Our customers spray furniture and metal parts by hand in solvent booths, and the finish varies from painter to painter.
We need a six-axis painting robot arm on its own pedestal that carries one automatic spray gun.

1. Volume: 200 robots a year.
2. Reach: 2,050 mm from the upright first axis to the wrist centre.
3. Payload: 6 kg at the tool mounting, with its centre of mass up to 150 mm ahead of the mounting face and 50 mm off its axis.
4. Work area: 1,200 mm in front of the first axis, the wrist centre must get from 300 to 2,000 mm above the floor. The arm must turn 150° to each side.
5. Speed: at least 100°/s on the three large axes and 250°/s on the three wrist axes.
6. Repeatability: ±0.5 mm at the nozzle.
7. Environment: solvent vapour of explosion group IIB, temperature class T4, with overspray on every surface. All metal parts must be earthed.
8. Floor: bolted to concrete. The pedestal, with everything fixed to it, must fit 950 × 850 mm. Total mass is at most 400 kg.
9. Tool mounting: ISO 9409-1-40-4-M6.
10. Supplies: shop air at 7 bar in 10 mm hose, paint in 8 mm hose, and a separate clean-air line in 6 mm hose. The control cabinet is a separate order and stands outside the booth. Its cables must unplug at the robot.
11. Power loss: every axis must hold its load, and the robot must still know its position when power returns.
12. Overrun: if the control fails, the three large axes must be stopped mechanically, even at full speed.
13. Service: the wrist must be exchangeable in the booth without opening any explosion-protected enclosure.

## Design

**What the gun asks of the arm**

The worst static case is the arm stretched out level. I estimate 30 kg for the lower arm, 35 kg for the elbow with its drives and 18 kg for forearm and wrist. About the shoulder this gives 9.81 × (30 × 0.39 + 35 × 0.78 + 18 × 1.58 + 6 × 2.15) = 788 N·m. About the elbow, 9.81 × (18 × 0.8 + 6 × 1.37) = 222 N·m. The payload sits up to 255 mm from the bend axis and loads it with 15 N·m.

**1. Link lengths**

The shoulder stands 150 mm ahead of the swing axis and 870 mm above the floor. The lower arm is 783 mm long. The wrist centre lies 1,100 mm along the forearm and 200 mm above the elbow axis, which is 1,118 mm in a straight line. Together they reach 2,051 mm.

**2. No balancer, and an arm on one side**

A spring balancer would relieve the shoulder, but it adds joints that collect paint. A 2 kW motor through 150:1 gives 6.4 × 150 × 0.9 = 864 N·m against 788 N·m, so the arm does without, provided the weighed parts bear this out.

A forked lower arm would need a second bearing at each joint, just where the coaxial motors stand. The arm therefore hangs on one side, on the reducers' own main bearings. It is a hollow ductile-iron casting with 6 mm walls between its hubs, and the harness runs inside.

**3. Wrist motors behind the elbow**

The three wrist motors weigh 4.7 kg. At the wrist centre they would add 4.7 × 9.81 × 1.12 = 52 N·m at the shoulder and use up most of its margin. They would also need explosion protection at the thinnest part of the arm. Behind the elbow they help to balance the forearm and share one enclosure.

Three nested steel tubes, 48, 33 and 20 mm outside, carry their motion forward. The 90 mm aluminium forearm shell stands still and only the wrist rolls, so hoses strapped to the forearm do not wind up.

**4. Play kept ahead of the reducers**

Reducers at the elbow would pass all the play of the later gears to the nozzle. Bend and twist therefore have strain wave reducers in the wrist, which divide the play of the gears ahead of them by about 50.

Only roll has gears behind its reducer. Its teeth are thinned by just 0.03 mm each: 0.06/42 rad is 4.9 arcmin, plus half of the planetary's 5. At a nozzle 268 mm off the roll axis that is about 0.6 mm of total play.

**5. Torque, axis by axis**

| Axis | Ratio | Static load | Axis rated at | Reducer rating |
|---|---|---|---|---|
| Swing | 120 | none | 690 N·m | 980 N·m |
| Shoulder | 150 | 788 N·m | 860 N·m | 1,100 N·m |
| Elbow | 120 | 222 N·m | 345 N·m | 412 N·m |
| Roll | 60 | about 17 N·m | 60 N·m | 80 N·m, after the 2:1 spur pair |
| Bend | 59.5 | about 17 N·m | 30 N·m | 33 N·m |
| Twist | 50 | 3 N·m | 15 N·m | 16 N·m |

- Swing has only inertia to move, about 140 kg·m² at full reach with the motor's rotor. Its 2,000 N·m peak gives 14 rad/s².
- The swing bearings carry a tilting moment of about 920 N·m at rest, and more than 2,500 N·m at the shoulder's peak torque. The supplier must confirm both.
- The turret's neck meets its deck in a 20 mm blend. I estimate 140 MPa there at the shoulder's peak torque, still to be tested.

**6. Solvent vapour**

Purging every motor would need casings round the turret and elbow drives as well. The three large motors are therefore flameproof, Ex db IIB T4. The three wrist motors are ordinary ones under a purged hood.

Clean air holds the hood 5 mbar over the booth. The hood gets power only after six minutes at 20 l/min: 120 l, or twelve changes of its 10 l. The encoder backup stays live, so a resistor limits it to 36 mA.

**7. Stops for a full-speed overrun**

Swing, shoulder and elbow have polyurethane buffers 2° past their software limits. An overrun of the swing at full speed and reach carries about ½ × 140 × 2.62² = 480 J, too much for a small buffer. Its core is a 30 mm pin of soft steel that bends and is then replaced.

Even without their motors' rotors, the shoulder brings about ½ × 99 × 2.09² = 216 J and the elbow about 80 J, more than 8 mm of rubber on a rigid core can absorb. Both need a larger buffer or a bending core, sized with the motor still driving.

**8. Pedestal**

A welded S235 box needs no large pattern and gives room for the harness loop. It has 4 mm walls and a 20 mm deck on two ribs. Only four pads are faced, so the warp of the welded deck does not matter.

The anchors stand 750 × 610 mm apart. With the arm over a corner, the shoulder's 2,500 N·m peak pulls up to 2,500/2 × √(1/0.75² + 1/0.61²) = 2.6 kN on one M20 anchor.

**9. Cables and hoses**

- The harness hangs in a loop in the pedestal, with 1 m between grips for 170° each way. It rises through the hollow swing axis.
- It then runs through the lower arm and loops to the hood, gripped on both sides of each joint.
- Paint and gun air also rise through the swing axis, then follow an outside conduit where they can be replaced.
- Sockets on the base and the pedestal wall take the cabinet's cables.

**How it is made at 200 a year**

- Base, turret and lower arm: sand-cast ductile iron. Elbow housing, hood, forearm shell, wrist housing and covers, and hand: sand-cast A356. Most drawn faces have 1.5° of draft, and most machined faces 3 mm of stock.
- Pedestal, guard, hub covers and brackets: laser-cut sheet and plate, bent where needed. The lid rails are sawn bar.
- Spur gears: 16MnCr5, hobbed, case-hardened and ground. Hubs are smaller than the tooth roots, so that the hob runs out.
- Tubes and most shafts: 42CrMo4 with ground journals.
- Bought: motors, reducers, bevel gears, bearings, seals, valves, gun and fittings.

**Assembly and service**

1. Weld the pedestal, face the pads, drill the deck and paint.
2. Join base, swing reducer and turret, and bolt them to the deck. Fit the connector plate and close the lid.
3. Add the swing and shoulder drives, then the lower arm, then the elbow with its drive.
4. Build the wrist on the bench and shim its bevel gears. Bolt the forearm with its tubes to the elbow.
5. Fit the rear gears, the motor plate and the wrist motors, then screw on the wrist and join its earth lead.
6. Draw in the harness, close hood and covers, set the zeros, and add gun and hoses.

For service, the earth lead is unscrewed from the wrist. Then the wrist's six M5 screws come out at zero roll through 9 mm holes in the forearm's front flange and bearing housing.

**Check against the brief**

1. Volume: processes suit 200 a year; not costed.
2. Reach: met, at 150 + 783 + 1,118 = 2,051 mm. A round 780 mm for the lower arm would miss by 2 mm.
3. Payload: to be tested. Static torque is enough by estimate, but the shoulder has only 8% in hand, before hoses are counted. If the weighed arm and hoses use that up, it needs a larger motor or lighter castings.
4. Work area: met. At 1,200 mm out the wrist centre can rise to 2,455 mm, and 300 mm needs the shoulder at 53° of its 100° and the elbow at −25° of its −80°. Swing is ±170°.
5. Speed: met at 3,000 rpm. The slowest large axis makes 120°/s, the wrist axes 300°/s or more.
6. Repeatability: to be tested. Roll play is the main risk: it alone takes ±0.3 of the ±0.5 mm, and the lost motion of the other axes must still be added up.
7. Environment: to be tested. The whole robot needs its explosion type test, and its shaft seals a trial under overspray. Greased bearings are no sure path for static charge, so one flexible lead joins the wrist to the earthed forearm, and another the hand to the wrist. The first hangs in a loop of 275 mm, of which half a turn of roll takes √(220² + 63²) = 229 mm. The second lies under the wrist's shroud, and its end moves round the bend axis at a radius of only 13 mm. Both must be tested through the full bend and roll, and the path to earth measured.
8. Floor: met at 820 × 733 mm, with the air valve's lever turned outward. Mass is estimated at 360 kg, to be weighed.
9. Tool mounting: met on bolt circle, recess and dowel. Ten shallow flutes for screws interrupt the 50 mm rim, so tools must centre on the 25 mm recess. That departure stays open: the buyer must be asked, or the flange cap fastened clear of the rim.
10. Supplies: met, with unions for 10, 8 and 6 mm hose on the pedestal wall and three sockets for the cabinet's cables.
11. Power loss: the brakes hold, the shoulder's with 12 × 150 = 1,800 N·m against 788, the elbow's with 4 × 120 = 480 against 222, and the wrist's with at least 1.3 × 50 = 65 against 17. A lithium cell keeps the position counts. Both to be tested.
12. Overrun: missed at shoulder and elbow until their buffers are changed as in section 7; then all stops are to be tested. The pedestal sets the shoulder's forward end. At the worst swing angle a rear corner of its lid lies 345 mm ahead of the shoulder and 270 mm below it, which is 438 mm away at 128° from upright. The lower arm's 94 mm half depth takes up 12° of that, so it would hit the lid at 116°. The software limit is therefore 100° and the buffer touches at 102°. Its 8 mm of rubber, 132 mm from the axis, can give way by 3.5°, which leaves about 10°. The swing pin is used up by a full-speed hit.
13. Wrist exchange: met, with the hood shut.

Other trade-offs:
- The shoulder's forward stop keeps the lower arm off the pedestal, but costs some travel low down beside it. The controller still needs a keep-out zone, since forearm and gun can hit the pedestal too.
- The wrist motions are coupled, so the controller must compensate.
- The roll bearing cannot be regreased.
- Flange spindle, retainer and flexspline are reamed together and stay a matched set.

design.py (build123d, millimetres) builds the pieces and their assembly, and ends with product, the parts list, where each made piece names the folder of its shop programs. Its other words: bodies: what moves as one, the first standing still; joins: how the copies of a body hold; joints: a tree, each at 0 in the pose drawn; couples: gears, screws, belts and cables; cables: drawn only; order: each copy with the way it comes from, and how far; show: about six seconds of the product at work; stands: false if it is held, hung or bolted down; mounted: what a wall, door or bench holds; yearly: how many are made in a year; spec: the ratings, loads, sizes and flows of such a product; drives: what moves each axis; tools: tool points with their payload; tolerances: datums, sizes and fits that matter, by piece. Part 1 of 6:

FILE: design.py
"""Six-axis painting robot on its pedestal: 2,050 mm reach, 6 kg payload."""

import math
from bisect import bisect
from collections import namedtuple
from functools import cache
from itertools import accumulate

from build123d import *


X, Y, Z = Vector(1, 0, 0), Vector(0, 1, 0), Vector(0, 0, 1)
PITCH = {3: 0.5, 4: 0.7, 5: 0.8, 6: 1, 8: 1.25, 10: 1.5, 12: 1.75, 16: 2}  # ISO 261, coarse
CLEAR = {3: 3.4, 4: 4.5, 5: 5.5, 6: 6.6, 8: 9, 10: 11, 12: 13.5, 16: 18}  # ISO 273, medium
CAP_HEAD = {3: (5.5, 2.5), 4: (7, 3), 5: (8.5, 4), 6: (10, 5), 8: (13, 6), 10: (16, 8), 12: (18, 10), 16: (24, 14)}  # ISO 4762: across, key
BUTTON_HEAD = {4: (7.6, 2.2, 2.5), 5: (9.5, 2.75, 3), 6: (10.5, 3.3, 4)}  # ISO 7380: across, high, key
DRAFT = 1.5  # degrees, on all patterns
STOCK = 3  # on cast faces that are machined
LEAD_IN = 0.5  # chamfer of seats and shaft ends
EDGE_BREAK = 0.5  # chamfer of cut edges that a hand meets
SLOT_PLAY = 1  # the second dowel of a pair stands in a slot, with so much room at each end
SLIP = 0.05  # a spigot is so much under its bore
PRESS = 0.03  # a journal is so much over the gear that is pressed on
K5, J5 = 0.01, 0.005  # and so much over the bearing, or over a miniature one
TIGHT = PRESS - K5  # so a gear's bore is so much under its size; a pressed ring's seat too
PUSH = 0.02  # what is pushed home by hand is so much under its bore
FLOAT = 0.5  # end room of a bearing that slides in its seat
NIP = 0.1  # the rings of a crossed roller bearing stand so far out of their seats, and flanges clamp them
SHIM = 0.3  # behind a bevel gear; laid up at assembly in steps of 0.05, for 0.10 of backlash
BACKLASH, ROLL_BACKLASH = 0.05, 0.03  # off each tooth; only the roll pair's play reaches the tool undivided
ZERO_PIN, ROLL_PIN, ZERO_DOT = 8, 4, 3  # at zero a gauge pin drops through two holes of each of the first four axes, and two dots of each of the others meet
GASKET = 1
DRILL_POINT = 140

# ---------------------------------------------------------------- Machined features
# up: toward the tool; points: on the face that depth counts from; over: metal that stands above that face; cored: the hole that is there before
Cut = namedtuple("Cut", "kind up points d depth over cored pitch", defaults=(0, 0, 0))


def drilled(up, points, d, depth, over=0):
    return Cut("drill", up, [Vector(p) for p in points], d, depth, over)


def reamed(up, points, d, depth):
    return Cut("ream", up, [Vector(p) for p in points], d, depth)


def tapped(up, points, d, depth, pitch=None):
    return Cut("tap", up, [Vector(p) for p in points], d, depth, pitch=pitch or PITCH[d])


def counterbored(up, points, d, depth, over=0):
    """A flat seat for a screw head."""
    return Cut("counterbore", up, [Vector(p) for p in points], d, depth, over)


def faced(up, centre, d, over, cored=0, depth=0):
    """A round flat, or a recess that nothing fits."""
    return Cut("face", up, [Vector(centre)], d, depth, over, cored)


def bored(up, centre, d, depth, cored=0):
    """An H7 seat with its lead-in."""
    return Cut("bore", up, [Vector(centre)], d, depth, 0, cored)


def trepanned(up, centre, d, depth, island):
    """An H7 seat round a boss that stays."""
    return Cut("ring", up, [Vector(centre)], d, depth, 0, island)


def grooved(up, centre, d, depth, width):
    """A round groove in a face."""
    return Cut("groove", up, [Vector(centre)], d, depth, 0, d - 2 * width)


def polar(radius, angle):
    return radius * math.cos(math.radians(angle)), radius * math.sin(math.radians(angle))


def circle_of(centre, axis, diameter, angles):
    """Points round an axis; angles count from x, or from straight down where the axis is x."""
    plane = Plane(centre, x_dir=-Z if axis == X else X, z_dir=axis)
    return [plane.from_local_coords(polar(diameter / 2, a)) for a in angles]


def spaced(count, first=0):
    return [first + 360 * k / count for k in range(count)]


def shifted(points, by):
    return [Vector(p) + by for p in points]


# ---------------------------------------------------------------- Skeleton and pose
PEDESTAL_H = 600
SHOULDER_X, SHOULDER_Z = 150, 870
ARM_L = 783
FOREARM_RISE, FOREARM_L = 200, 1100
FLANGE_X = 100  # wrist centre to tool flange
SWING, LEAN, DROOP, BEND = -17, -36, 18, 72  # turret on pedestal, lower arm from upright, forearm below level, hand below forearm
RAISE = LEAN - DROOP  # forearm above square to the lower arm
LIMITS = {"swing": (-170, 170), "shoulder": (-90, 100), "elbow": (-80, 150), "roll": (-180, 180), "bend": (-125, 125), "twist": (-360, 360)}

# ---------------------------------------------------------------- Bought drive units, all
Key = namedtuple("Key", "w h length sunk")  # DIN 6885; the low ones to part 3
KEY_22, KEY_19, KEY_14, KEY_PINION = Key(6, 6, 28, 3.5), Key(6, 6, 20, 3.5), Key(5, 5, 16, 3), Key(5, 5, 25, 3)
KEY_ROLL, KEY_TUBE, KEY_10, KEY_6 = Key(6, 4, 28, 2.5), Key(5, 3, 10, 1.9), Key(3, 3, 8, 1.8), Key(2, 2, 6, 1.2)
Servo = namedtuple("Servo", "frame flange pilot pilot_h circle screw shaft shoulder length key stator brake encoder plug")  # stator, brake, encoder: their ends behind the flange face
SERVO_2000 = Servo(130, 12, 110, 5, 145, 8, 22, 10, 45, KEY_22, 175, 230, 280, 24)
SERVO_1000 = Servo(80, 8, 70, 3, 90, 6, 19, 6, 35, KEY_19, 115, 150, 182, 14)
SERVO_400 = Servo(60, 7, 50, 3, 70, 5, 14, 4, 30, KEY_14, 72, 100, 125, 14)
SERVO_200 = SERVO_400._replace(stator=56, brake=84, encoder=109)
SIGNAL_PLUG, SOCKET_H, PLUG_IN = 14, 8, 6
END_SCREW = {22: 6, 19: 6, 14: 5}  # DIN 332 centre threads
Reducer = namedtuple("Reducer", "od flange circle screw spigot spigot_h body body_h carrier out out_circle out_screw bore ring")  # z from the case's seat toward the output
SWING_REDUCER = Reducer(250, 22, 228, 10, 199, 12, 208, 48, 170, 58, 130, 12, 64, 94)
SHOULDER_REDUCER = Reducer(222, 24, 204, 10, 180, 20, 184, 41, 156, 49, 120, 12, 22, 94)
ELBOW_REDUCER = Reducer(190, 22, 175, 8, 150, 18, 158, 36, 124, 44, 90, 10, 22, 66)
CASE_ANGLES, CARRIER_ANGLES, MOTOR_ANGLES = spaced(12, 15), spaced(8, 22.5), spaced(4, 45)
MAIN_BEARING_B, MAIN_SEAL_B, MAIN_RACE = 12, 5, 6
PILOT_DEPTH = 4  # of the recess that takes a carrier
CORD, CORD_GLAND, CORD_ROOM = 2, 1.6, 2.6  # O-rings: squeezed a fifth
PLANET_D, PLANET_L, PLANET_PILOT, PLANET_CIRCLE, PLANET_NOSE, PLANET_SHAFT, PLANET_END = 60, 58, 40, 52, 4, 14, 35
# Bend: a hat-type strain wave unit of size 20 with its crossed roller bearing; z from the case's seat toward the hand
HAT_D, HAT_FLANGE, HAT_CIRCLE, HAT_OUT, HAT_L, HAT_OUT_CIRCLE, HAT_PITCH, HAT_HUB = 90, 17.5, 84, 70, 28.5, 62, 50.8, (14, 24)
HAT_ANGLES, HAT_OUT_ANGLES = spaced(12), spaced(12, 15)
# Twist: a cup-type strain wave set of size 17; z from the circular spline's seat toward the input
CUP_D, CUP_B, CUP_CIRCLE, CUP_L, CUP_PITCH, CUP_HOLE = 60, 6.5, 54, 21.4, 43.18, 3.5
CUP_BOSS, CUP_BOSS_T, CUP_BORE, CUP_BOSS_CIRCLE, CUP_HUB, CUP_HUB_L, CUP_SHAFT = 27.2, 3.6, 11, 19, 18.8, 11.1, 8
SWING_RATIO, SHOULDER_RATIO, ELBOW_RATIO, ROLL_RATIO, WRIST_RATIO = 36.75, 150, 120, 30, 50
Bearing = namedtuple("Bearing", "d od b")
B686, B688, B6804, B6805, B6808, B6816 = Bearing(6, 13, 5), Bearing(8, 16, 5), Bearing(20, 32, 7), Bearing(25, 37, 7), Bearing(40, 52, 7), Bearing(80, 100, 10)
B6903, B6909, HK1010 = Bearing(17, 30, 7), Bearing(45, 68, 12), Bearing(10, 14, 10)
ROLL_BEARING, TWIST_BEARING = Bearing(60, 90, 13), Bearing(25, 41, 8)  # crossed rollers
SLEEVE_SEAL, ROLL_SEAL, TWIST_SEAL = Bearing(60, 80, 8), Bearing(70, 85, 8), Bearing(30, 37, 4)  # DIN 3760; the last of the narrow series
Wave = namedtuple("Wave", "od bore t high free newtons")  # wave washers, fitted and free
WAVE_30, WAVE_32 = Wave(29.6, 24.7, 0.4, 1.5, 2.6, 45), Wave(31.6, 26.4, 0.4, 1.6, 3, 50)
Circlip = namedtuple("Circlip", "groove t width lug slot")  # DIN 471
CLIP_20, CLIP_30 = Circlip(19, 1.2, 2.6, 4, 1.3), Circlip(28.6, 1.5, 3.5, 5, 1.6)
BUFFER_D, BUFFER_H, BUFFER_CORE = 28, 20, 20
# The swing buffer's core is a soft steel pin in a deep socket. An overrun at full speed and reach, 480 J, bends it by 22 degrees at 31 kN; it is then replaced
STOP_PIN_D, STOP_PIN_SUNK, STOP_PIN_OUT, STOP_PIN_GROOVE, STOP_BOSS_D = 30, 50, 44, 27, 60
ARM_BUFFER_D, ARM_BUFFER_CORE, ARM_BUFFER_SUNK, BUFFER_SCREW = 40, 24, 8, 12  # these cores stand in sockets, which take the blow off the screws
STOP_GAP = 2  # degrees from a software limit to its buffer
EARTH_SCREW, LUG_T, LUG_REACH, LUG_H = 5, 1, 8, 10  # ring terminals of the earth leads

# ---------------------------------------------------------------- Pedestal (x, y from the swing axis)
PED_REAR, PED_FRONT, PED_HALF = -440, 260, 280
PED_MID = (PED_REAR + PED_FRONT) / 2
PED_WALL, PED_BEND = 4, 8
FOOT_T, FOOT_BRIM, ANCHOR_D, ANCHOR_IN = 12, 60, 22, 35
DECK_T, DECK_Z, DECK_HOLE = 20, 378, 110  # DECK_Z: the top of its pads
DECK_PAD_D, DECK_PAD_T = 60, 6
DECK_TOP = DECK_Z - DECK_PAD_T
LOOP_SPAN, LOOP_ANGLE, LOOP_Z = 104, 165, 110  # the swing loop hangs from a grip in the deck, so far from the axis, and turns up again at this height
RIB_T, RIB_X = 8, (-215, 195)
LID_T, LID_HOLE, LID_GAP = 6, 390, 1
RAIL_W, RAIL_T, RAIL_HALF = 30, 12, 250
RAIL_X = (PED_REAR + PED_WALL + RAIL_W / 2, PED_FRONT - PED_WALL - RAIL_W / 2)
LID_SCREW_Y = (40, 220)
HOSE_WAY = (-42, -242)  # where the air hoses go down through lid and deck
DOOR_X, DOOR_Z, DOOR_W, DOOR_H, DOOR_LAP, DOOR_T = -270, 480, 220, 130, 22, 2
DOOR_SCREWS = [(i * (DOOR_W + DOOR_LAP) / 2, j * (DOOR_H + DOOR_LAP) / 2) for i in (-1, 0, 1) for j in (-1, 1)]
CABLE_PORT = (-330, 120, 56)  # x, z, diameter, in the far wall
REGULATOR_X, REGULATOR_Z, REGULATOR_OUT, REGULATOR_D = -400, 365, 50, 76
SHELF_T, SHELF_W, SHELF_L, SHELF_DROP = 4, 90, 95, 60
SHELF_SCREWS, REGULATOR_SCREWS = [(u, v) for u in (-28, 28) for v in (-22, -48)], [(-20, -REGULATOR_OUT), (20, -REGULATOR_OUT)]
GAUGE_Z, VALVE_Z = 128, 178
COUPLER_X, COUPLER_Y, COUPLER_Z, COUPLER_D, COUPLER_L = 128, -8, 140, 18, 40  # it hangs in the hose behind the valve
AIR_BUSH = (REGULATOR_X, REGULATOR_Z + GAUGE_Z, 18)  # x, z, diameter, in the near wall behind the regulator
AIR_UNION, PAINT_UNION = (-380, 250, 16), (-280, 250, 14)  # x, z, diameter, in the far wall under the deck
PURGE_UNION, INTERLOCK_SOCKET = (-130, 250, 14), (0, 250, 12)  # the same, for the purge regulator and the socket of the purge interlock
BLANK_PLUG = (-110, 400, 28)  # x, z, diameter, in the near wall

# ---------------------------------------------------------------- Base (z from its foot), all
TURRET_Z = 606
BASE_H = TURRET_Z - SWING_REDUCER.out - DECK_Z
BASE_SQUARE, BASE_BOLTS, BASE_FOOT, BASE_WALL, BASE_ROOF = 380, 320, 18, 7, 20
BASE_R, BASE_PAD = 142, 96
BOX_X, BOX_W, BOX_Z, BOX_H, BOX_ROOF = -194, 196, 84, 156, 16  # the connector box, whose roof carries the stop lug
WINDOW_W, WINDOW_H = 150, 80
SWING_STOP_R, SWING_LUG, SWING_LUG_IN, SWING_LUG_TOP = 172, 20, 125, 182
GALLERY_D, GALLERY_W, GALLERY_H, DRAIN_D, DRAIN_Y, DRAIN_Z, DRAIN_RIB = 86, 10, 3, 7, 106, BASE_H - 10, 20  # the swing reducer's old grease leaves under its carrier
GALLERY_R = (GALLERY_D - GALLERY_W) / 2
SLEEVE_FIT, SLEEVE_BORE, SLEEVE_TOP = 58, 52, 690
LANE_R = 18  # of the ring of leads and hoses that run up the sleeve, round the power trunk
LANES = [(*polar(radius, angle), d) for radius, angle, d in ((LANE_R, 118, 10), (LANE_R, 149, 6), (LANE_R, 81, 10), (LANE_R, 50, 6), (0, 0, 14), (LANE_R, 214, 9), (LANE_R, 291, 8),
                                                             (LANE_R, 170, 4), (LANE_R, 188, 4), (LANE_R, 356, 10), (LANE_R, 322, 8), (LANE_R, 26, 6), (LANE_R, 241, 5), (LANE_R, 264, 6))]
LEAD_LANES = (0, 1, 2, 3, 4, 5, 7, 8)  # from the connector plate; the others come from the pedestal's walls
GRIP_L, GRIP_HOLE = 16, SLEEVE_BORE - 1  # the hole squeezes a grip onto its leads
SWING_ZERO_X = -150
BASE_BOLT_POINTS = [(i * BASE_BOLTS / 2, j * BASE_BOLTS / 2, 0) for i in (-1, 1) for j in (-1, 1)]
BASE_DOWEL_POINTS = [(0, j * 170, 0) for j in (-1, 1)]
PANEL_W, PANEL_H, PANEL_T = 186, 116, 3
PANEL_SCREWS = [(i * 84, j * 49) for i in (-1, 0, 1) for j in (-1, 1)]
POWER_SOCKET, SIGNAL_SOCKET = (-46, 13, 40), (-15, -22, 25)  # place and hole
BOARD_AT, BOARD_W, BOARD_H, BOARD_T, STANDOFF_L, STANDOFF_D = (36, 0), 64, 50, 1.6, 12, 4.2
BOARD_HOLES = [(i * 27, j * 20) for i in (-1, 1) for j in (-1, 1)]
BATTERY_PLUG, BACKUP_PLUG = (-20, -10), (-20, 10)  # on the board
HOLDER_SCREWS, HOLDER_LEAD = [(BOARD_AT[0], j * 31) for j in (-1, 1)], (-8, 22, 8)
PANEL_EARTH = (-62, -28)
BASE_UNDERSIDE = faced(-Z, (0, 0, 0), 540, STOCK, 240)
BASE_CARRIER_SEATS = counterbored(-Z, circle_of((0, 0, BASE_H - BASE_ROOF), Z, SWING_REDUCER.out_circle, CARRIER_ANGLES), 20, 0, STOCK)
BASE_DOWELS = reamed(-Z, BASE_DOWEL_POINTS, 12, BASE_FOOT + 4)
BASE_TOP = faced(Z, (0, 0, BASE_H + PILOT_DEPTH), 2 * BASE_PAD + 14, STOCK, 44)
BASE_PILOT = bored(Z, (0, 0, BASE_H + PILOT_DEPTH), SWING_REDUCER.carrier + SLIP, PILOT_DEPTH, 44)
BASE_SLEEVE_SEAT = bored(Z, (0, 0, BASE_H), SLEEVE_FIT, BASE_ROOF + 5, 50)
BASE_GALLERY = grooved(Z, (0, 0, BASE_H), GALLERY_D, GALLERY_H, GALLERY_W)
BASE_DRAIN_DROP = drilled(Z, [(0, GALLERY_R, BASE_H)], DRAIN_D, BASE_H - DRAIN_Z)
BASE_DRAIN_SEAT = counterbored(Y, [(0, DRAIN_Y, DRAIN_Z)], 14, 0, 22)
BASE_DRAIN_WAY, BASE_DRAIN_PORT = drilled(Y, BASE_DRAIN_SEAT.points, DRAIN_D, DRAIN_Y - GALLERY_R), tapped(Y, BASE_DRAIN_SEAT.points, 8, 12, 1)
BASE_CARRIER_HOLES = drilled(Z, shifted(BASE_CARRIER_SEATS.points, Z * BASE_ROOF), CLEAR[12], BASE_ROOF + 4)
BASE_BOLT_SEATS = counterbored(Z, shifted(BASE_BOLT_POINTS, Z * (BASE_FOOT - 2)), 34, 0, 3)
BASE_BOLT_HOLES = drilled(Z, BASE_BOLT_SEATS.points, CLEAR[16], BASE_FOOT + 1)
BASE_ZERO_HOLE = reamed(Z, [(SWING_ZERO_X, 0, SWING_LUG_TOP)], ZERO_PIN, 12)
BASE_BOX_FACE = faced(-X, (BOX_X, 0, BOX_Z), 280, 2 * STOCK, 70)
BASE_PANEL_HOLES = tapped(-X, [(BOX_X, -u, BOX_Z + v) for u, v in PANEL_SCREWS], 5, 11)

# ---------------------------------------------------------------- Turret (z from its underside)
DISC_R, DISC_EDGE, DISC_CROWN, DISC_DECK, DISC_WALL = 205, 16, 81, 74, 7
BEAD_R, BEAD_H = 208, 10  # round the foot of the disc
DECK_STEP_X = -12  # behind this the deck is machined
SHOULDER = Vector(SHOULDER_X, 0, SHOULDER_Z - TURRET_Z)
BARREL_R, BARREL_HALF, BARREL_WALL = 128, 66, 8
NECK_REAR, NECK_FRONT = 48, 186
NECK_ROOT = 20  # the blend that leads the shoulder's moment into the deck
GUSSET, GUSSET_T = [(190, 40), (204, 44), (250, 72, 16), (254, 190), (200, 190)], 12  # the rib under the barrel's overhang
STOP_SCREW, STOP_SCREW_Z, STOP_SCREW_SEAT = 8, 30, 211  # from the disc's front into the groove of the stop pin
ARM_FACE = -112  # y of both carriers
SHOULDER_SEAT, SHOULDER_MOTOR_Y = ARM_FACE + SHOULDER_REDUCER.out, 5
SWING_M, SWING_PINION_Z, SWING_GEAR_Z = 2, 26, 85
SWING_MOTOR_ANGLE = 150
SWING_MOTOR = Vector(*polar(SWING_M * (SWING_PINION_Z + SWING_GEAR_Z) / 2, SWING_MOTOR_ANGLE), DISC_DECK)
GEAR_Z, GEAR_B, GEAR_BORE, GEAR_CIRCLE, GEAR_BEARING_Z = 28, 16, 68, 104, 47
GEAR_ANGLES = spaced(6)
SWING_PINION_L, SWING_PINION_B = 38, 20
SHOULDER_STOP_R, SHOULDER_STOP_AT, SHOULDER_ZERO_R = 132, 25, 120
LUG_L, LUG_W, LUG_ROOT, LUG_LEAN, LUG_Y = 44, 28, 6, 18, -107  # stop lugs: along the blow, across it, root radius, how far the tail follows the circle, tip
GRIP_POST_R, GRIP_POST_ANGLES, GRIP_POST_L, GRIP_PLATE_R, GRIP_PLATE_T = 52, (207, 247), 25, 34, 4  # the plate that holds the harness over the sleeve
GUARD_T, GUARD_REAR, GUARD_LOW, GUARD_FOOT = 3, -245, 230, 32
GUARD_TOP = DISC_DECK + 300  # as high as the tumbler takes, which breaks its edges
GUARD_NEAR, GUARD_FAR = (-55, -160, -104), (143, -76, -20)  # outer face, foot from and to
GUARD_SCREWS = [(x, y + math.copysign(19, y), DISC_DECK) for y, x0, x1 in (GUARD_NEAR, GUARD_FAR) for x in (x0 + 13, x1 - 13)]
CONDUIT_D, CLIP_REACH, CLIP_LIFT, CLIP_TAB, CLIP_L, CUFF_L = 36, 32, 22, 4, 24, 50  # the clip on the turret's edge is a long cuff
CLIP_POST_AT, CLIP_POST_L, CLIP_POST_HEX, CLIP_POST_STUD = (-56, -48), 90, 13, 8  # it holds the conduit's mouth inboard of the lower arm's sweep
TURRET_UNDERSIDE = faced(-Z, (0, 0, 0), 2 * BEAD_R + 10, STOCK, 170)
TURRET_CASE_SEAT = bored(-Z, (0, 0, 0), SWING_REDUCER.spigot + SLIP, SWING_REDUCER.spigot_h + 1, 184)
TURRET_BOSS_FACE = faced(-Z, (0, 0, GEAR_BEARING_Z), 124, STOCK, 60)
TURRET_BEARING_SEAT = bored(-Z, (0, 0, GEAR_BEARING_Z), B6816.od - TIGHT, B6816.b, 60)
TURRET_BEARING_RELIEF = faced(-Z, (0, 0, GEAR_BEARING_Z + B6816.b), 93, 0, 60, 2)
TURRET_SEAL_SEAT = bored(-Z, (0, 0, GEAR_BEARING_Z + B6816.b + 2), SLEEVE_SEAL.od, SLEEVE_SEAL.b, 60)
TURRET_CASE_HOLES = tapped(-Z, circle_of((0, 0, 0), Z, SWING_REDUCER.circle, [a for a in CASE_ANGLES if abs(a - SWING_MOTOR_ANGLE) > 20]), 10, 17)
TURRET_STOP_SOCKET = bored(-Z, (SWING_STOP_R, 0, 0), STOP_PIN_D, STOP_PIN_SUNK, 22)
TURRET_STOP_SEAT = counterbored(X, [(STOP_SCREW_SEAT, 0, STOP_SCREW_Z)], 24, 0, STOCK)
TURRET_STOP_HOLE = tapped(X, TURRET_STOP_SEAT.points, STOP_SCREW, STOP_SCREW_SEAT - SWING_STOP_R - STOP_PIN_D / 2 + 3)
TURRET_SWING_PILOT = bored(Z, SWING_MOTOR, SERVO_2000.pilot + SLIP, 7, 96)
TURRET_SWING_GLAND = faced(Z, SWING_MOTOR, SERVO_2000.pilot + 2 * CORD_ROOM, 0, 96, CORD_GLAND)
TURRET_SWING_HOLES = tapped(Z, circle_of(SWING_MOTOR, Z, SERVO_2000.circle, [a + SWING_MOTOR_ANGLE for a in MOTOR_ANGLES]), 8, 10.5)  # blind, so that no grease passes the O-ring
TURRET_GUARD_HOLES = tapped(Z, GUARD_SCREWS, 6, 13)
TURRET_SWING_PORT = tapped(Z, [(-22, -72, DISC_DECK)], 8, 16, 1)  # new grease goes in here, and through the reducer to the plug in the base
TURRET_POST_HOLE = tapped(Z, [(*CLIP_POST_AT, DISC_DECK)], 6, 13)
TRIGGER_AT, TRIGGER_H, TRIGGER_PORTS, TRIGGER_COIL = Vector(-70, -122, DISC_DECK), 22, (33, 48), -25  # the gun's solenoid valve; x from its screws of the ports to the gun and from the regulator
TRIGGER_SCREWS = [(0, j * 10, 0) for j in (-1, 1)]
TURRET_TRIGGER_HOLES = tapped(Z, shifted(TRIGGER_SCREWS, TRIGGER_AT), 4, 12)
TURRET_EARTH_HOLE = tapped(Z, [(-132, -108, DISC_DECK)], EARTH_SCREW, 12)
TURRET_GUN_EARTH_HOLE = tapped(Z, [(-126, -134, DISC_DECK)], EARTH_SCREW, 12)
TURRET_GRIP_HOLES = tapped(Z, circle_of((0, 0, DISC_DECK), Z, 2 * GRIP_POST_R, GRIP_POST_ANGLES), 5, 12.5)
TURRET_SWING_ZERO = reamed(Z, [(SWING_ZERO_X, 0, DISC_DECK)], ZERO_PIN, 28)
TURRET_SHOULDER_ZERO = reamed(-Y, [SHOULDER + (0, -BARREL_HALF, -SHOULDER_ZERO_R)], ZERO_PIN, 31)
TURRET_CLIP_SEAT = faced(Z, (60, -172, DISC_DECK), 60, 5)
TURRET_CLIP_HOLE = tapped(Z, TURRET_CLIP_SEAT.points, 6, 13)
TURRET_SHOULDER_FACE = faced(-Y, SHOULDER + Y * SHOULDER_SEAT, SHOULDER_REDUCER.od + 4, STOCK, 160)
TURRET_SHOULDER_SEAT = bored(-Y, SHOULDER + Y * SHOULDER_SEAT, SHOULDER_REDUCER.spigot + SLIP, SHOULDER_REDUCER.spigot_h + 1, 168)
TURRET_SHOULDER_HOLES = tapped(-Y, circle_of(SHOULDER + Y * SHOULDER_SEAT, Y, SHOULDER_REDUCER.circle, CASE_ANGLES), 10, 15)
TURRET_MOTOR_FACE = faced(Y, SHOULDER + Y * SHOULDER_MOTOR_Y, 196, STOCK, 96)
TURRET_MOTOR_PILOT = bored(Y, SHOULDER + Y * SHOULDER_MOTOR_Y, SERVO_2000.pilot + SLIP, 7, 100)
TURRET_MOTOR_GLAND = faced(Y, SHOULDER + Y * SHOULDER_MOTOR_Y, SERVO_2000.pilot + 2 * CORD_ROOM, 0, 100, CORD_GLAND)
TURRET_MOTOR_HOLES = tapped(Y, circle_of(SHOULDER + Y * SHOULDER_MOTOR_Y, Y, SERVO_2000.circle, MOTOR_ANGLES), 8, 10.5)
TURRET_SHOULDER_PORTS = tapped(Y, circle_of(SHOULDER + Y * SHOULDER_MOTOR_Y, Y, 150, (90, 270)), 8, 22, 1)

# ---------------------------------------------------------------- Lower arm (x along it, z to its back)
ARM_PARTING, ARM_WALL = -162, 6
# along, back, front, outer side, inner side (both from the parting), fullness
ARM_ROWS = [(20, -118, 124, -39, 39, 3.5, 0), (90, -106, 116, -40, 40, 3.5, 0), (165, -90, 103, -42, 41, 3.5, 0), (260, -96, 96, -44, 42, 3.2, 0),
            (440, -97, 94, -44, 42, 3.2, 0), (560, -86, 94, -42, 41, 3.2, 0), (670, -92, 92, -40, 40, 3.5, 0), (770, -92, 90, -39, 39, 3.5, 0)]
HUB_HALF, HUB_EDGE, HUB_FLANGE, HUB_RELIEF, HUB_LAND = 48, 14, 16, 5, -208
HUB_ROOT = 6  # the blend round the bosses that sit on the carriers
Hub = namedtuple("Hub", "x r opening cover relief reducer")  # relief: the hollow behind the carrier that takes its grease
SHOULDER_HUB, ELBOW_HUB = Hub(0, 140, 176, 220, 88, SHOULDER_REDUCER), Hub(ARM_L, 106, 136, 172, 58, ELBOW_REDUCER)
HUBS, COVER_T, COVER_ANGLES, COVER_BRIM = (SHOULDER_HUB, ELBOW_HUB), 3, spaced(6, 30), 9
ELBOW_STOP_R, ELBOW_STOP_AT, ELBOW_ZERO = 116, 28, 74  # ELBOW_ZERO: its pin lies so far behind and below the axis
ARM_PORTS, PORT_D, PORT_BORE = ((215, 101), (665, -96)), 40, 32  # x, z: the harness goes in at the back, and comes out at the front, clear of the elbow's stop
PORT_GRIP, PORT_GRIP_L = PORT_D + 1, 12  # its hole squeezes a grip onto the leads
ARM_LANES = {"power": (-7.5, 0, 14), "signal": (8, 0, 9), "purge": (2, -11.5, 6), "interlock": (1, 11.5, 5), "earth": (10, 10, 4)}  # x, y, diameter, with z along the harness; the earth lead ends in the arm
STRAP_FROM, STRAP_TO, STRAP_T = 525, 630, 2
ARM_BOSS_FACES = [faced(Y, (h.x, ARM_FACE + PILOT_DEPTH, 0), h.reducer.carrier + 32, STOCK, h.relief - 4) for h in HUBS]
ARM_PILOTS = [bored(Y, (h.x, ARM_FACE + PILOT_DEPTH, 0), h.reducer.carrier + SLIP, PILOT_DEPTH, h.relief - 4) for h in HUBS]
ARM_CARRIER_HOLES = [drilled(Y, circle_of((h.x, ARM_FACE, 0), Y, h.reducer.out_circle, CARRIER_ANGLES), CLEAR[h.reducer.out_screw], HUB_FLANGE + 4) for h in HUBS]
ARM_CARRIER_SEATS = [counterbored(-Y, shifted(holes.points, -Y * HUB_FLANGE), CAP_HEAD[h.reducer.out_screw][0] + 2, 0, STOCK) for h, holes in zip(HUBS, ARM_CARRIER_HOLES)]
ARM_GREASE_SEATS = counterbored(-Y, [(h.x, ARM_FACE - HUB_FLANGE, 0) for h in HUBS], 18, 0, STOCK)
ARM_GREASE_PORTS = tapped(-Y, ARM_GREASE_SEATS.points, 8, HUB_FLANGE, 1)
ARM_BUFFER_SEATS = counterbored(Y, circle_of((0, ARM_FACE, 0), Y, 2 * SHOULDER_STOP_R, [-SHOULDER_STOP_AT]) + circle_of((ARM_L, ARM_FACE, 0), Y, 2 * ELBOW_STOP_R, [180 - ELBOW_STOP_AT]), ARM_BUFFER_D + 6, 0, STOCK)
ARM_BUFFER_SOCKETS = [faced(Y, p, ARM_BUFFER_CORE + SLIP, 0, 0, ARM_BUFFER_SUNK) for p in ARM_BUFFER_SEATS.points]
ARM_BUFFER_HOLES = tapped(Y, shifted(ARM_BUFFER_SEATS.points, -Y * ARM_BUFFER_SUNK), BUFFER_SCREW, 22)
ARM_ZERO_HOLES = drilled(Y, shifted([(-SHOULDER_ZERO_R, 0, 0), (ARM_L - ELBOW_ZERO, 0, ELBOW_ZERO)], Y * (ARM_PARTING + HUB_HALF)), ZERO_PIN, 8)  # reamed to their floors
ARM_EARTH_SEAT = counterbored(-Y, [(SHOULDER_REDUCER.out_circle / 2, ARM_FACE - HUB_FLANGE, 0)], 23, 0, STOCK)
ARM_EARTH_HOLE = tapped(-Y, ARM_EARTH_SEAT.points, EARTH_SCREW, 9)
ARM_COVER_FACES = [faced(-Y, (h.x, HUB_LAND, 0), h.cover + 4, 2, h.opening - 10) for h in HUBS]
ARM_COVER_HOLES = [tapped(-Y, circle_of((h.x, HUB_LAND, 0), Y, h.cover - 2 * COVER_BRIM, COVER_ANGLES), 5, 11) for h in HUBS]
ARM_CLIP_SEATS = counterbored(-Y, [(165, HUB_LAND, 8), (495, HUB_LAND, 4)], 30, 0, STOCK)
ARM_CLIP_HOLES = tapped(-Y, ARM_CLIP_SEATS.points, 6, 19)

# ---------------------------------------------------------------- Elbow (x along the forearm, from the elbow axis)
SPLIT_X, NOSE_X, NOSE_R, NOSE_BORE = -104, 120, 66, 76
CASING_ROWS = [(-98, 100, 48), (-60, 100, 48), (-20, 99, 50), (20, 95, 54), (60, 85, 60), (90, 73, 62), (112, 62, 57)]  # along, half size, corner
CASING_WALL, CASING_BACK, CHEEK_HALF, CHEEK_R = 7, 12, 71, 104
# the hood's rim, one side: y, z, corner
HOOD_RIM = [(107, 305, 52), (107, 112, 40), (72, 72, 24), (72, -100, 30)]
HOOD_BACK, HOOD_EDGE, HOOD_WALL = [(-316, 330), (-291, 100), (-185, -125)], 22, 4.5  # three points of its curved back
ELBOW_SEAT, ELBOW_MOTOR_Y = ARM_FACE + ELBOW_REDUCER.out, 0
AXIS = Vector(0, 0, FOREARM_RISE)
TUBE_M, TUBE_GEAR_Z, PINION_Z, TUBE_GEAR_B, GEAR_GAP = 1.5, 56, 28, 10, 6
SIDE_Y = TUBE_M * (TUBE_GEAR_Z + PINION_Z) / 2  # to the three drives, and to the side shafts
DRIVE_ANGLES = {"twist": 0, "roll": 120, "bend": 240}
PLATE_D, PLATE_T, PLATE_CIRCLE = 194, 12, 160
PLATE_SCREW_ANGLES, PLATE_DOWEL_ANGLES = [a + s for a in spaced(3, 60) for s in (-14, 14)], (60, 180)
BEND_GEAR_X = SPLIT_X + 3  # rear faces of the three tube gears
TWIST_GEAR_X, ROLL_GEAR_X = BEND_GEAR_X + TUBE_GEAR_B + GEAR_GAP, BEND_GEAR_X + 2 * (TUBE_GEAR_B + GEAR_GAP)
ROLL_GEAR_L, PINION_L = 42, 38
TAIL_BEARING_X = ROLL_GEAR_X + ROLL_GEAR_L
NOSE_CIRCLE, NOSE_ANGLES = 112, spaced(8, 22.5)
HOOD_COLUMNS = [(-80, 278, 135), (80, 278, 45), (-57, -68, 180), (57, -68, 0)]  # y, z, and the way to the wall; they lead the screws right down to the joint
HOOD_COLUMN_R, HOOD_SCREW_X, RING_DOWEL_D, RING_DOWEL_L = 10, -173, 8, 12  # two ring dowels round the screws locate hood and gasket
HOOD_SCREWS = [(HOOD_SCREW_X, y, z) for y, z, _ in HOOD_COLUMNS]  # where their heads bear
HOOD_GLANDS, HOOD_VENT, HOOD_SWITCH, HOOD_PURGE = [(-268, -28, 14), (-268, 28, 14)], (-291, -28, 76), (-291, 28, 76), (-253, 0, -22)  # on bosses, so that a spanner reaches each hexagon
HOOD_PADS, HOOD_BOSS = [*((p, 38) for p in HOOD_GLANDS), (HOOD_VENT, 26), (HOOD_SWITCH, 26), (HOOD_PURGE, 20)], 18  # with their diameters; the metal under each
HOOD_INLET = (-135, HOOD_RIM[0][0], 235)  # the second inlet sweeps the motors, from the corner farthest from the outlet
HOOD_RIB_Y, HOOD_RIB_W, HOOD_RIB_L, HOOD_RIB_LOW = 46, 16, 74, -116  # two ribs under the hood
BRACKET_T, BRACKET_R, BRACKET_TOP, BRACKET_SCREW_Z, BRACKET_GRIP_Z = 4, 27, -101, -107, -130  # on their ends, it holds the harness ahead of the glands
Terminals = namedtuple("Terminals", "y z length")  # two rows, 30 wide and 22 high
POWER_BLOCK, SIGNAL_BLOCK, BLOCK_EAR = Terminals(-40, 12, 104), Terminals(40, 33, 62), 6  # 50 apart, as IEC 60079-11 asks for the backup pairs
G18, G14 = (9.73, 0.907), (13.16, 1.337)  # ISO 228: major diameter, pitch
ROLL_PINION_AT = circle_of(AXIS + X * TAIL_BEARING_X, X, 2 * SIDE_Y, [DRIVE_ANGLES["roll"]])[0]  # its front bearing
ELBOW_BACK_FACE = faced(-X, (SPLIT_X, 0, 102), 470, STOCK)
ELBOW_BOSS_FACE = faced(-X, AXIS + X * TAIL_BEARING_X, 86, STOCK, 54)
ELBOW_BEARING_SEAT = bored(-X, AXIS + X * TAIL_BEARING_X, B6909.od, B6909.b + FLOAT, 60)  # with room for the shell to grow when warm
ELBOW_PINION_FACE = faced(-X, ROLL_PINION_AT, 50, STOCK)
ELBOW_PINION_SEAT = bored(-X, ROLL_PINION_AT, B6805.od, B6805.b + FLOAT)
ELBOW_PINION_RELIEF = faced(-X, ROLL_PINION_AT + X * ELBOW_PINION_SEAT.depth, 33, 0, 0, 1.5)
ELBOW_PLATE_HOLES = tapped(-X, circle_of(AXIS + X * SPLIT_X, X, PLATE_CIRCLE, PLATE_SCREW_ANGLES), 6, 16)
ELBOW_DOWELS = reamed(-X, circle_of(AXIS + X * SPLIT_X, X, PLATE_CIRCLE, PLATE_DOWEL_ANGLES), 6, 8)
ELBOW_HOOD_HOLES = tapped(-X, [(SPLIT_X, y, z) for _, y, z in HOOD_SCREWS], 6, 22.5)
ELBOW_RING_SEATS = reamed(-X, ELBOW_HOOD_HOLES.points[1:3], RING_DOWEL_D, RING_DOWEL_L / 2)
ELBOW_BLOCK_HOLES = tapped(-X, [(SPLIT_X, b.y, b.z + j * (b.length / 2 + BLOCK_EAR)) for b in (POWER_BLOCK, SIGNAL_BLOCK) for j in (-1, 1)], 4, 9)
ELBOW_EARTH_HOLE = tapped(-X, [(SPLIT_X, -26, -76)], EARTH_SCREW, 9)
ELBOW_GLAND_HOLES = [tapped(-X, [(SPLIT_X, y, z)], d, 18, 1.5) for y, z, d in ((26, -70, 16), (50, -36, 12))]  # for the elbow motor's two leads
ELBOW_SIDE_SEAT, ELBOW_TOP_SEAT = counterbored(-Y, [(-34, -100, 148)], 24, 0, STOCK), counterbored(Z, [(-34, 0, 304)], 26, 0, STOCK)
ELBOW_SIDE_PORT, ELBOW_TOP_PORT = (tapped(seat.up, seat.points, 8, 16, 1) for seat in (ELBOW_SIDE_SEAT, ELBOW_TOP_SEAT))  # to drain and to vent the gear case
ELBOW_ZERO_HOLE = reamed(-Y, [(-ELBOW_ZERO, -CHEEK_HALF, -ELBOW_ZERO)], ZERO_PIN, 30)
ELBOW_NOSE_FACE = faced(X, AXIS + X * NOSE_X, 2 * NOSE_R + 10, STOCK, 64)
ELBOW_NOSE_SEAT = bored(X, AXIS + X * NOSE_X, NOSE_BORE, 8, 70)
ELBOW_NOSE_HOLES = tapped(X, circle_of(AXIS + X * NOSE_X, X, NOSE_CIRCLE, NOSE_ANGLES), 8, 16)
ELBOW_CASE_FACE = faced(-Y, Y * ELBOW_SEAT, ELBOW_REDUCER.od + 4, STOCK + 2, 130)
ELBOW_CASE_SEAT = bored(-Y, Y * ELBOW_SEAT, ELBOW_REDUCER.spigot + SLIP, ELBOW_REDUCER.spigot_h + 1, 138)
ELBOW_CASE_HOLES = tapped(-Y, circle_of(Y * ELBOW_SEAT, Y, ELBOW_REDUCER.circle, CASE_ANGLES), 8, 16)
ELBOW_MOTOR_FACE = faced(Y, Y * ELBOW_MOTOR_Y, 150, STOCK, 56)
ELBOW_MOTOR_PILOT = bored(Y, Y * ELBOW_MOTOR_Y, SERVO_1000.pilot + SLIP, 5, 62)
ELBOW_MOTOR_GLAND = faced(Y, Y * ELBOW_MOTOR_Y, SERVO_1000.pilot + 2 * CORD_ROOM, 0, 62, CORD_GLAND)
ELBOW_MOTOR_HOLES = tapped(Y, circle_of(Y * ELBOW_MOTOR_Y, Y, SERVO_1000.circle, MOTOR_ANGLES), 6, 17)
ELBOW_PORTS = tapped(Y, circle_of(Y * ELBOW_MOTOR_Y, Y, 118, (90, 270)), 8, 17, 1)
HOOD_RIM_X = SPLIT_X - GASKET
HOOD_RIM_FACE = faced(X, (HOOD_RIM_X, 0, 102), 470, STOCK)
HOOD_SCREW_SEATS = [counterbored(-X, HOOD_SCREWS[k:k + 2], 14, 0, deep) for k, deep in ((0, 146), (2, 54))]
HOOD_SCREW_HOLES = drilled(X, [(HOOD_RIM_X, y, z) for _, y, z in HOOD_SCREWS], CLEAR[6], HOOD_RIM_X - HOOD_SCREW_X + 1)
HOOD_RING_SEATS = drilled(X, HOOD_SCREW_HOLES.points[1:3], RING_DOWEL_D + 0.2, RING_DOWEL_L / 2)
HOOD_PAD_FACES = [faced(-X, p, d + 6, STOCK + 1) for p, d in HOOD_PADS]
HOOD_GLAND_HOLES = tapped(-X, HOOD_GLANDS, 25, HOOD_BOSS + 3, 1.5)
HOOD_VENT_HOLE = tapped(-X, [HOOD_VENT], 12, HOOD_BOSS + 3, 1.5)
HOOD_SWITCH_HOLE = tapped(-X, [HOOD_SWITCH], 10, HOOD_BOSS + 2, 1)  # the purge switch feels the hood's air through its stem
HOOD_PURGE_HOLE = tapped(-X, [HOOD_PURGE], G18[0], HOOD_BOSS + 2, G18[1])
HOOD_INLET_HOLE = tapped(Y, [HOOD_INLET], G18[0], 14, G18[1])
HOOD_RIB_END = HOOD_RIM_X + STOCK - HOOD_RIB_L
HOOD_BRACKET_HOLES = tapped(-X, [(HOOD_RIB_END, j * HOOD_RIB_Y, BRACKET_SCREW_Z) for j in (-1, 1)], 5, 14)
PLATE_DRIVES = {axis: Vector(polar(SIDE_Y, angle)) for axis, angle in DRIVE_ANGLES.items()}
DIRECT = ("bend", "twist")  # these two motors sit on the plate itself, and their pinions pass through it
PLATE_PILOTS = [bored(-Z, PLATE_DRIVES["roll"], PLANET_PILOT + SLIP, 3.5, 24), *(bored(-Z, PLATE_DRIVES[a], SERVO_400.pilot + SLIP, 4, 24) for a in DIRECT)]
PLATE_SHAFT_HOLES = drilled(-Z, PLATE_DRIVES.values(), 24, PLATE_T + 1)
PLATE_WAYS = [faced(-Z, PLATE_DRIVES[a], 47 if a in DIRECT else 33, 0, 24, PLATE_T + 0.5) for a in PLATE_DRIVES]
PLATE_PINION_SEAT = bored(Z, PLATE_DRIVES["roll"] + Z * PLATE_T, B6805.od, B6805.b, 33)
PLATE_MOTOR_HOLES = tapped(-Z, [p for a in DIRECT for p in circle_of(PLATE_DRIVES[a], Z, SERVO_400.circle, [DRIVE_ANGLES[a] + b for b in MOTOR_ANGLES])], 5, PLATE_T + 2)
PLATE_SCREW_HOLES = drilled(-Z, circle_of((0, 0, 0), Z, PLATE_CIRCLE, PLATE_SCREW_ANGLES), CLEAR[6], PLATE_T + 1)
PLATE_DOWELS = reamed(-Z, circle_of((0, 0, 0), Z, PLATE_CIRCLE, PLATE_DOWEL_ANGLES), 6, PLATE_T + 1)
PLATE_PORT = tapped(-Z, [(-38, 0, 0)], 8, PLATE_T + 3, 1)
PLATE_DRIVE_SEATS = counterbored(Z, circle_of(PLATE_PINION_SEAT.points[0], Z, PLANET_CIRCLE, [DRIVE_ANGLES["roll"] + b for b in MOTOR_ANGLES]), 9.5, 5.5)
PLATE_DRIVE_HOLES = drilled(Z, PLATE_DRIVE_SEATS.points, CLEAR[5], PLATE_T + 1)

# ---------------------------------------------------------------- Forearm and wrist (x from the wrist centre)
SHELL_D, SHELL_WALL, SHELL_FLANGE, SHELL_SPIGOT, SHELL_END = 90, 5, 12, 5, -410
SHELL_L = FOREARM_L + SHELL_END - NOSE_X
BELL_D, BELL_CIRCLE, BELL_ANGLES, ROLL_ZERO_ANGLE = 116, 103, spaced(12, 15), 30
HUB_ANGLES, HUB_ACCESS, HUB_DOWEL, HUB_DOWEL_ANGLE = spaced(6), 9, 5, 210  # at zero roll the wrist's six screws come out through both flanges, and the wrist draws off its gears
ROLL_BEARING_X = SHELL_END + SHELL_SPIGOT
BELL_L, HUB_END, HUB_FLANGE_T, WRIST_BACK = 30 - NIP, ROLL_BEARING_X + NIP, 12, -367
BELL_X = SHELL_END + NIP
ROLL_RETAINER_D, ROLL_RETAINER_T, ROLL_RETAINER_CIRCLE, ROLL_RETAINER_ANGLES = 69, 4, 54, spaced(8, 22.5)
ROLL_RETAINER_X = ROLL_BEARING_X - ROLL_RETAINER_T
HUB_NOSE = -351
FRONT_TWIST_X = HUB_NOSE + GEAR_GAP  # rear faces of the two front gears
FRONT_BEND_X = FRONT_TWIST_X + TUBE_GEAR_B + GEAR_GAP
BEND_GEAR_L, TWIST_GEAR_L = TUBE_GEAR_B + 3, TUBE_GEAR_B + GEAR_GAP + B6808.b
ROLL_TUBE, TWIST_TUBE, BEND_TUBE = (48, 38, 45), (33, 23, 30), (20, 10, 17)  # outside, bore, journals
WRIST_R, WRIST_NEAR, WRIST_FLOOR, WRIST_RIM, WRIST_POCKET, WRIST_THROAT = 52, -36, 41, 52, 42, -86
WRIST_CHEEK, HAT_SEAT, WRIST_BOSS_D, WHEEL_FLOOR, WHEEL_ROOM, CHANNEL_W, CHANNEL_FLOOR = 36, 43, 44, 45, 40, 26, 48
WRIST_BOSS_END = HAT_SEAT - HAT_HUB[0] + SHIM
CHAMBER_D, CHAMBER_FLOOR = 90, FRONT_BEND_X + TUBE_GEAR_B + 2
POCKET_BACK, POCKET_FRONT, COVER_BACK, GEAR_WINDOW = -349, -49, -354, 26
BLOCK_T, BLOCK_HALF, BLOCK_FOOT, BLOCK_R, BLOCK_SCREW, BLOCK_DOWEL = 14, 34, 6, 20, 27, 14
REAR_BLOCK_X, FRONT_BLOCK_X = -305, -50  # their outer faces
RETAINER_D, RETAINER_T, RETAINER_ANGLES = 28, 3, spaced(6)
CUP_DOWEL, CUP_DOWEL_L, CUP_DOWEL_ANGLES = 3, 12, spaced(3, 30)  # through flexspline and retainer, they carry the twist: 2.5 kN each at 70 N m
# along, lower and upper side of its outline, base, crown, fullness
GEAR_COVER_ROWS = [(-360, -54, 54, -42, 42, 3, 0), (-300, -54, 54, -42, 42, 3, 0), (-250, -54, 54, -39, 39, 3, 0), (-70, -54, 54, -39, 39, 3, 0), (0, -54, 54, -31, 31, 3, 0), (56, -54, 54, -18, 18, 3, 0)]
SHROUD_BACK, SHROUD_R, SHROUD_H, SHROUD_BOSS, COVER_WALL = -282, 50, 15, 66, 4
COVER_SCREW_Z = 46.5

GEAR_COVER_POINTS = [(x, j * COVER_SCREW_Z) for x in (-335, -235, -135, -35) for j in (-1, 1)] + [polar(COVER_SCREW_Z, 0)]
SHROUD_POINTS = [(x, j * 41) for x in (-255, -110) for j in (-1, 1)]
Bevel = namedtuple("Bevel", "teeth mate face")
BEVEL_M = 1  # all six run ahead of the reducers, at the motors' torque
BEND_PINION, BEND_WHEEL, MITRE = Bevel(30, 35, 6), Bevel(35, 30, 6), Bevel(20, 20, 4)
PINION_SHIM, WHEEL_SHIM, MITRE_SHIM = (27, 31.8, WAVE_32.high), (20.1, 24, SHIM), (6.1, 10, SHIM)  # bore, outside, thickness
SIDE_SHAFT_END, MITRE_TOE, MITRE_BACK, MITRE_HUB = -35, 8, 16, 13  # a mitre gear with its shim reaches from toe to back, both from its apex
HAND_R, HAND_NEAR, HAND_RIM, HAND_NECK, HAND_POCKET, COLLAR_D, COLLAR_X, HAND_FACE = 40, -30, 21.5, 56, 13, 66, 34, 51
HAND_SEAT = HAT_SEAT - HAT_L
TWIST_BEARING_X, CARTRIDGE_D, CARTRIDGE_FLANGE, CARTRIDGE_STOP, CARTRIDGE_END, CARTRIDGE_SCREW_X = 79, 22, 28, 38, 41, 28
CUP_X = TWIST_BEARING_X - RETAINER_T - CUP_L  # the circular spline's seat
CUP_BACK, SPINDLE_TIP, CUP_HOUSING_X = CUP_X - CUP_B, TWIST_BEARING_X - RETAINER_T - 3, HAND_FACE + 0.5
CAP_X, CAP_L, CAP_ANGLES = 85, 6.5, [a + s for a in (0, 180) for s in (-30, 0, 30)]
CAP_SHORT_ANGLES = [a + s for a in (90, 270) for s in (-30, 30)]  # these screws end in the housing, so that the cap clamps all round
CUP_HOUSING_L, SPINDLE_SHOULDER = CAP_X - NIP - CUP_HOUSING_X, TWIST_BEARING_X + NIP - SPINDLE_TIP
TWIST_PORT_Y, TWIST_PORT_X = COLLAR_D / 2 - 2, (43, 70)  # two screws close the twist set's grease ports, one on each side of it
TOOL_D, TOOL_T, TOOL_RECESS, TOOL_CIRCLE, TOOL_DOWEL = 50, 8, 25, 40, 6  # ISO 9409-1-40-4-M6
GUN_T, GUN_BEND, GUN_W, GUN_SIDE, GUN_AT, GUN_TILT, GUN_BODY, GUN_SCREW = 6, 9, 48, 37, (38, 128), 42, 36, 14
HOSE_D, WRAP_X, WRAP_W, WRAP_ANGLE, HOSE_STRAP_X, HOSE_STRAP_W, HOSE_STRAP_LIFT = 24, 160, 56, 250, 630, 20, 74
PAD_AT, PAD_W, PAD_L, PAD_T = (38, -14), 64, 76, 2  # chafe pad on the shoulder cover
SHELL_REAR_HOLES = drilled(-Z, circle_of((0, 0, 0), Z, NOSE_CIRCLE, NOSE_ANGLES), CLEAR[8], SHELL_FLANGE + 4)
SHELL_FRONT_HOLES = drilled(Z, circle_of((0, 0, SHELL_L), Z, BELL_CIRCLE, BELL_ANGLES), CLEAR[5], SHELL_FLANGE + 4)
BELL_HOLES = tapped(-Z, circle_of((0, 0, 0), Z, BELL_CIRCLE, BELL_ANGLES), 5, 11)
SHELL_ACCESS_HOLES = drilled(Z, circle_of((0, 0, SHELL_L), Z, BELL_CIRCLE, HUB_ANGLES), HUB_ACCESS, SHELL_FLANGE + 1)
BELL_ACCESS_HOLES = drilled(-Z, circle_of((0, 0, 0), Z, BELL_CIRCLE, HUB_ANGLES), HUB_ACCESS, BELL_L + 1)
HUB_SEATS = counterbored(-Z, circle_of((0, 0, WRIST_BACK - HUB_FLANGE_T - HUB_END), Z, BELL_CIRCLE, HUB_ANGLES), 9.5, 5.5)
HUB_DOWEL_HOLE = reamed(Z, circle_of((0, 0, WRIST_BACK - HUB_END), Z, BELL_CIRCLE, [HUB_DOWEL_ANGLE]), HUB_DOWEL, 7.5)  # blind, so that the dowel can't creep into the access holes that pass behind it
HUB_RETAINER_HOLES = tapped(-Z, circle_of((0, 0, 0), Z, ROLL_RETAINER_CIRCLE, ROLL_RETAINER_ANGLES), 3, 7.5)
ROLL_RETAINER_HOLES = drilled(-Z, HUB_RETAINER_HOLES.points, CLEAR[3], ROLL_RETAINER_T + 1)
HUB_HOLES = drilled(-Z, HUB_SEATS.points, CLEAR[5], HUB_FLANGE_T + 1)
SHELL_ZERO_HOLE = drilled(Z, circle_of((0, 0, SHELL_L), Z, BELL_CIRCLE, [ROLL_ZERO_ANGLE]), ROLL_PIN + 1, SHELL_FLANGE + 4)
SHELL_EARTH_SEAT = counterbored(-Y, [(0, -57, SHELL_L - SHELL_FLANGE / 2)], 23, 0, STOCK)
SHELL_EARTH_HOLE = tapped(-Y, SHELL_EARTH_SEAT.points, EARTH_SCREW, 9)
BELL_ZERO_HOLE = reamed(-Z, circle_of((0, 0, 0), Z, BELL_CIRCLE, [ROLL_ZERO_ANGLE]), ROLL_PIN, BELL_L + 1)
HUB_ZERO_HOLE = reamed(-Z, shifted(BELL_ZERO_HOLE.points, Z * HUB_SEATS.points[0].Z), ROLL_PIN, 6)
WRIST_BACK_FACE = faced(-X, X * WRIST_BACK, BELL_D + 10, STOCK, 76)
WRIST_CHAMBER = bored(-X, X * WRIST_BACK, CHAMBER_D, CHAMBER_FLOOR - WRIST_BACK, 82)
WRIST_BEARING_SEAT = bored(-X, X * CHAMBER_FLOOR, B6903.od, B6903.b + 1)
WRIST_BEARING_RELIEF = faced(-X, X * (CHAMBER_FLOOR + B6903.b + 1), 25, 0, 0, 1.5)
WRIST_HUB_HOLES = tapped(-X, circle_of(X * WRIST_BACK, X, BELL_CIRCLE, HUB_ANGLES), 5, 11)
WRIST_HUB_DOWEL = reamed(-X, circle_of(X * WRIST_BACK, X, BELL_CIRCLE, [HUB_DOWEL_ANGLE]), HUB_DOWEL, 9)
WRIST_PORT_SEAT = counterbored(-Y, [(FRONT_BEND_X - GEAR_GAP / 2, -54, 0)], 20, 0, STOCK)  # new grease goes in at the spur gears, and out at the gear cover and in the hand
WRIST_PORT = tapped(-Y, WRIST_PORT_SEAT.points, 8, 11, 1)
WRIST_EARTH_SEATS = counterbored(-Y, [(WRIST_BACK + 6, -57, 0), (-130, WRIST_FLOOR - 15, 0)], 23, 0, STOCK)  # for the leads to the forearm and to the hand
WRIST_EARTH_HOLES = tapped(-Y, WRIST_EARTH_SEATS.points, EARTH_SCREW, 7.5)  # blind, to keep the grease in
WRIST_WHEEL_ROOM = faced(Y, Y * WRIST_RIM, WHEEL_ROOM, 0, 24, WRIST_RIM - WHEEL_FLOOR)
WRIST_WHEEL_WAY = faced(Y, Y * WHEEL_FLOOR, 29, 0, 24, B6804.b + 3)
WRIST_BOSS_FACE = faced(-Y, Y * WRIST_BOSS_END, WRIST_BOSS_D + 6, 2, 24)
WRIST_WHEEL_SEATS = [bored(Y, Y * WHEEL_FLOOR, B6804.od, B6804.b, 24), bored(-Y, Y * WRIST_BOSS_END, B6804.od - K5, B6804.b, 24)]  # the first bearing comes on the wheel, which covers its outer ring: a push fit
WRIST_BEND_SEAT = trepanned(-Y, Y * WRIST_CHEEK, HAT_D + PUSH, HAT_SEAT - WRIST_CHEEK, WRIST_BOSS_D)
WRIST_CASE_HOLES = tapped(Y, circle_of(Y * WRIST_RIM, Y, HAT_CIRCLE, [a for a in HAT_ANGLES if a % 180]), 3, WRIST_RIM - HAT_SEAT + 1)
WRIST_ZERO_DOT = drilled(X, [(WRIST_R - 1, WRIST_CHEEK + 4, 0)], ZERO_DOT, 1, 1)
BLOCK_XS = (REAR_BLOCK_X + BLOCK_T / 2, FRONT_BLOCK_X - BLOCK_T / 2)
WRIST_BLOCK_HOLES = tapped(Y, [(x, WRIST_FLOOR, j * BLOCK_SCREW) for x in BLOCK_XS for j in (-1, 1)], 5, 10)
WRIST_BLOCK_DOWELS = reamed(Y, [(x, WRIST_FLOOR, j * BLOCK_DOWEL) for x in BLOCK_XS for j in (-1, 1)], 4, 6.5)
DOWEL_BOSS_D, DOWEL_BOSS_H = 14, 5  # under the front block, they keep its dowels' holes blind and the grease in
WRIST_COVER_HOLES = tapped(Y, [(x, WRIST_RIM, z) for x, z in GEAR_COVER_POINTS], 4, 7.2)
WRIST_SHROUD_HOLES = tapped(-Y, [(x, WRIST_NEAR, z) for x, z in SHROUD_POINTS], 4, 9)
GEAR_COVER_SEATS = counterbored(Z, [(x, -z, 9) for x, z in GEAR_COVER_POINTS], 10, 0, 26)
GEAR_COVER_HOLES = drilled(Z, GEAR_COVER_SEATS.points, CLEAR[4], 13)
GEAR_COVER_PORT_SEAT = counterbored(Z, [(-180, 0, 38)], 14, 0, 3)
GEAR_COVER_PORT = tapped(Z, GEAR_COVER_PORT_SEAT.points, 8, 12, 1)
SHROUD_SEATS = counterbored(Z, [(x, z, 6) for x, z in SHROUD_POINTS], 8, 0, 10)
SHROUD_HOLES = drilled(Z, SHROUD_SEATS.points, CLEAR[4], 10)
BLOCK_BORE = bored(-X, (0, 0, SIDE_Y - WRIST_FLOOR), B6804.od + PUSH, B6804.b + WAVE_32.high, 28)  # the rear bearing floats on a wave washer, which draws the front one onto its shims
BLOCK_WAY = faced(-X, (0, 0, SIDE_Y - WRIST_FLOOR), 28, 0, 0, BLOCK_T + 0.5)
BLOCK_HOLES = drilled(-Z, [(BLOCK_T / 2, j * BLOCK_SCREW, 0) for j in (-1, 1)], CLEAR[5], BLOCK_FOOT + 1)
BLOCK_DOWELS = reamed(-Z, [(BLOCK_T / 2, j * BLOCK_DOWEL, 0) for j in (-1, 1)], 4, 5)
HAND_FRONT = faced(X, X * HAND_FACE, COLLAR_D + 8, STOCK)
HAND_TWIST_SEAT = bored(X, X * HAND_FACE, CUP_D + PUSH, HAND_FACE - CUP_BACK)
HAND_CUP_RELIEF = faced(X, X * CUP_BACK, 44, 0, 0, 0.5)
HAND_WAY = faced(X, X * CUP_BACK, CARTRIDGE_FLANGE + 1, 0, 0, CUP_BACK - CARTRIDGE_STOP)
HAND_CARTRIDGE_SEAT = bored(X, X * CARTRIDGE_STOP, CARTRIDGE_D, CARTRIDGE_STOP - 3)
HAND_CAP_HOLES = tapped(X, circle_of(X * CUP_BACK, X, CUP_CIRCLE, CAP_ANGLES), 3, 11)
HAND_SIDE = faced(Y, Y * HAND_RIM, HAT_D + 1, COLLAR_D / 2 - HAND_RIM)
HAND_BEND_SEAT = bored(Y, Y * HAND_RIM, HAT_OUT + PUSH, HAND_RIM - HAND_SEAT)
HAND_GEAR_ROOM = faced(Y, Y * HAND_SEAT, 25, 0, 0, HAND_SEAT - 2)
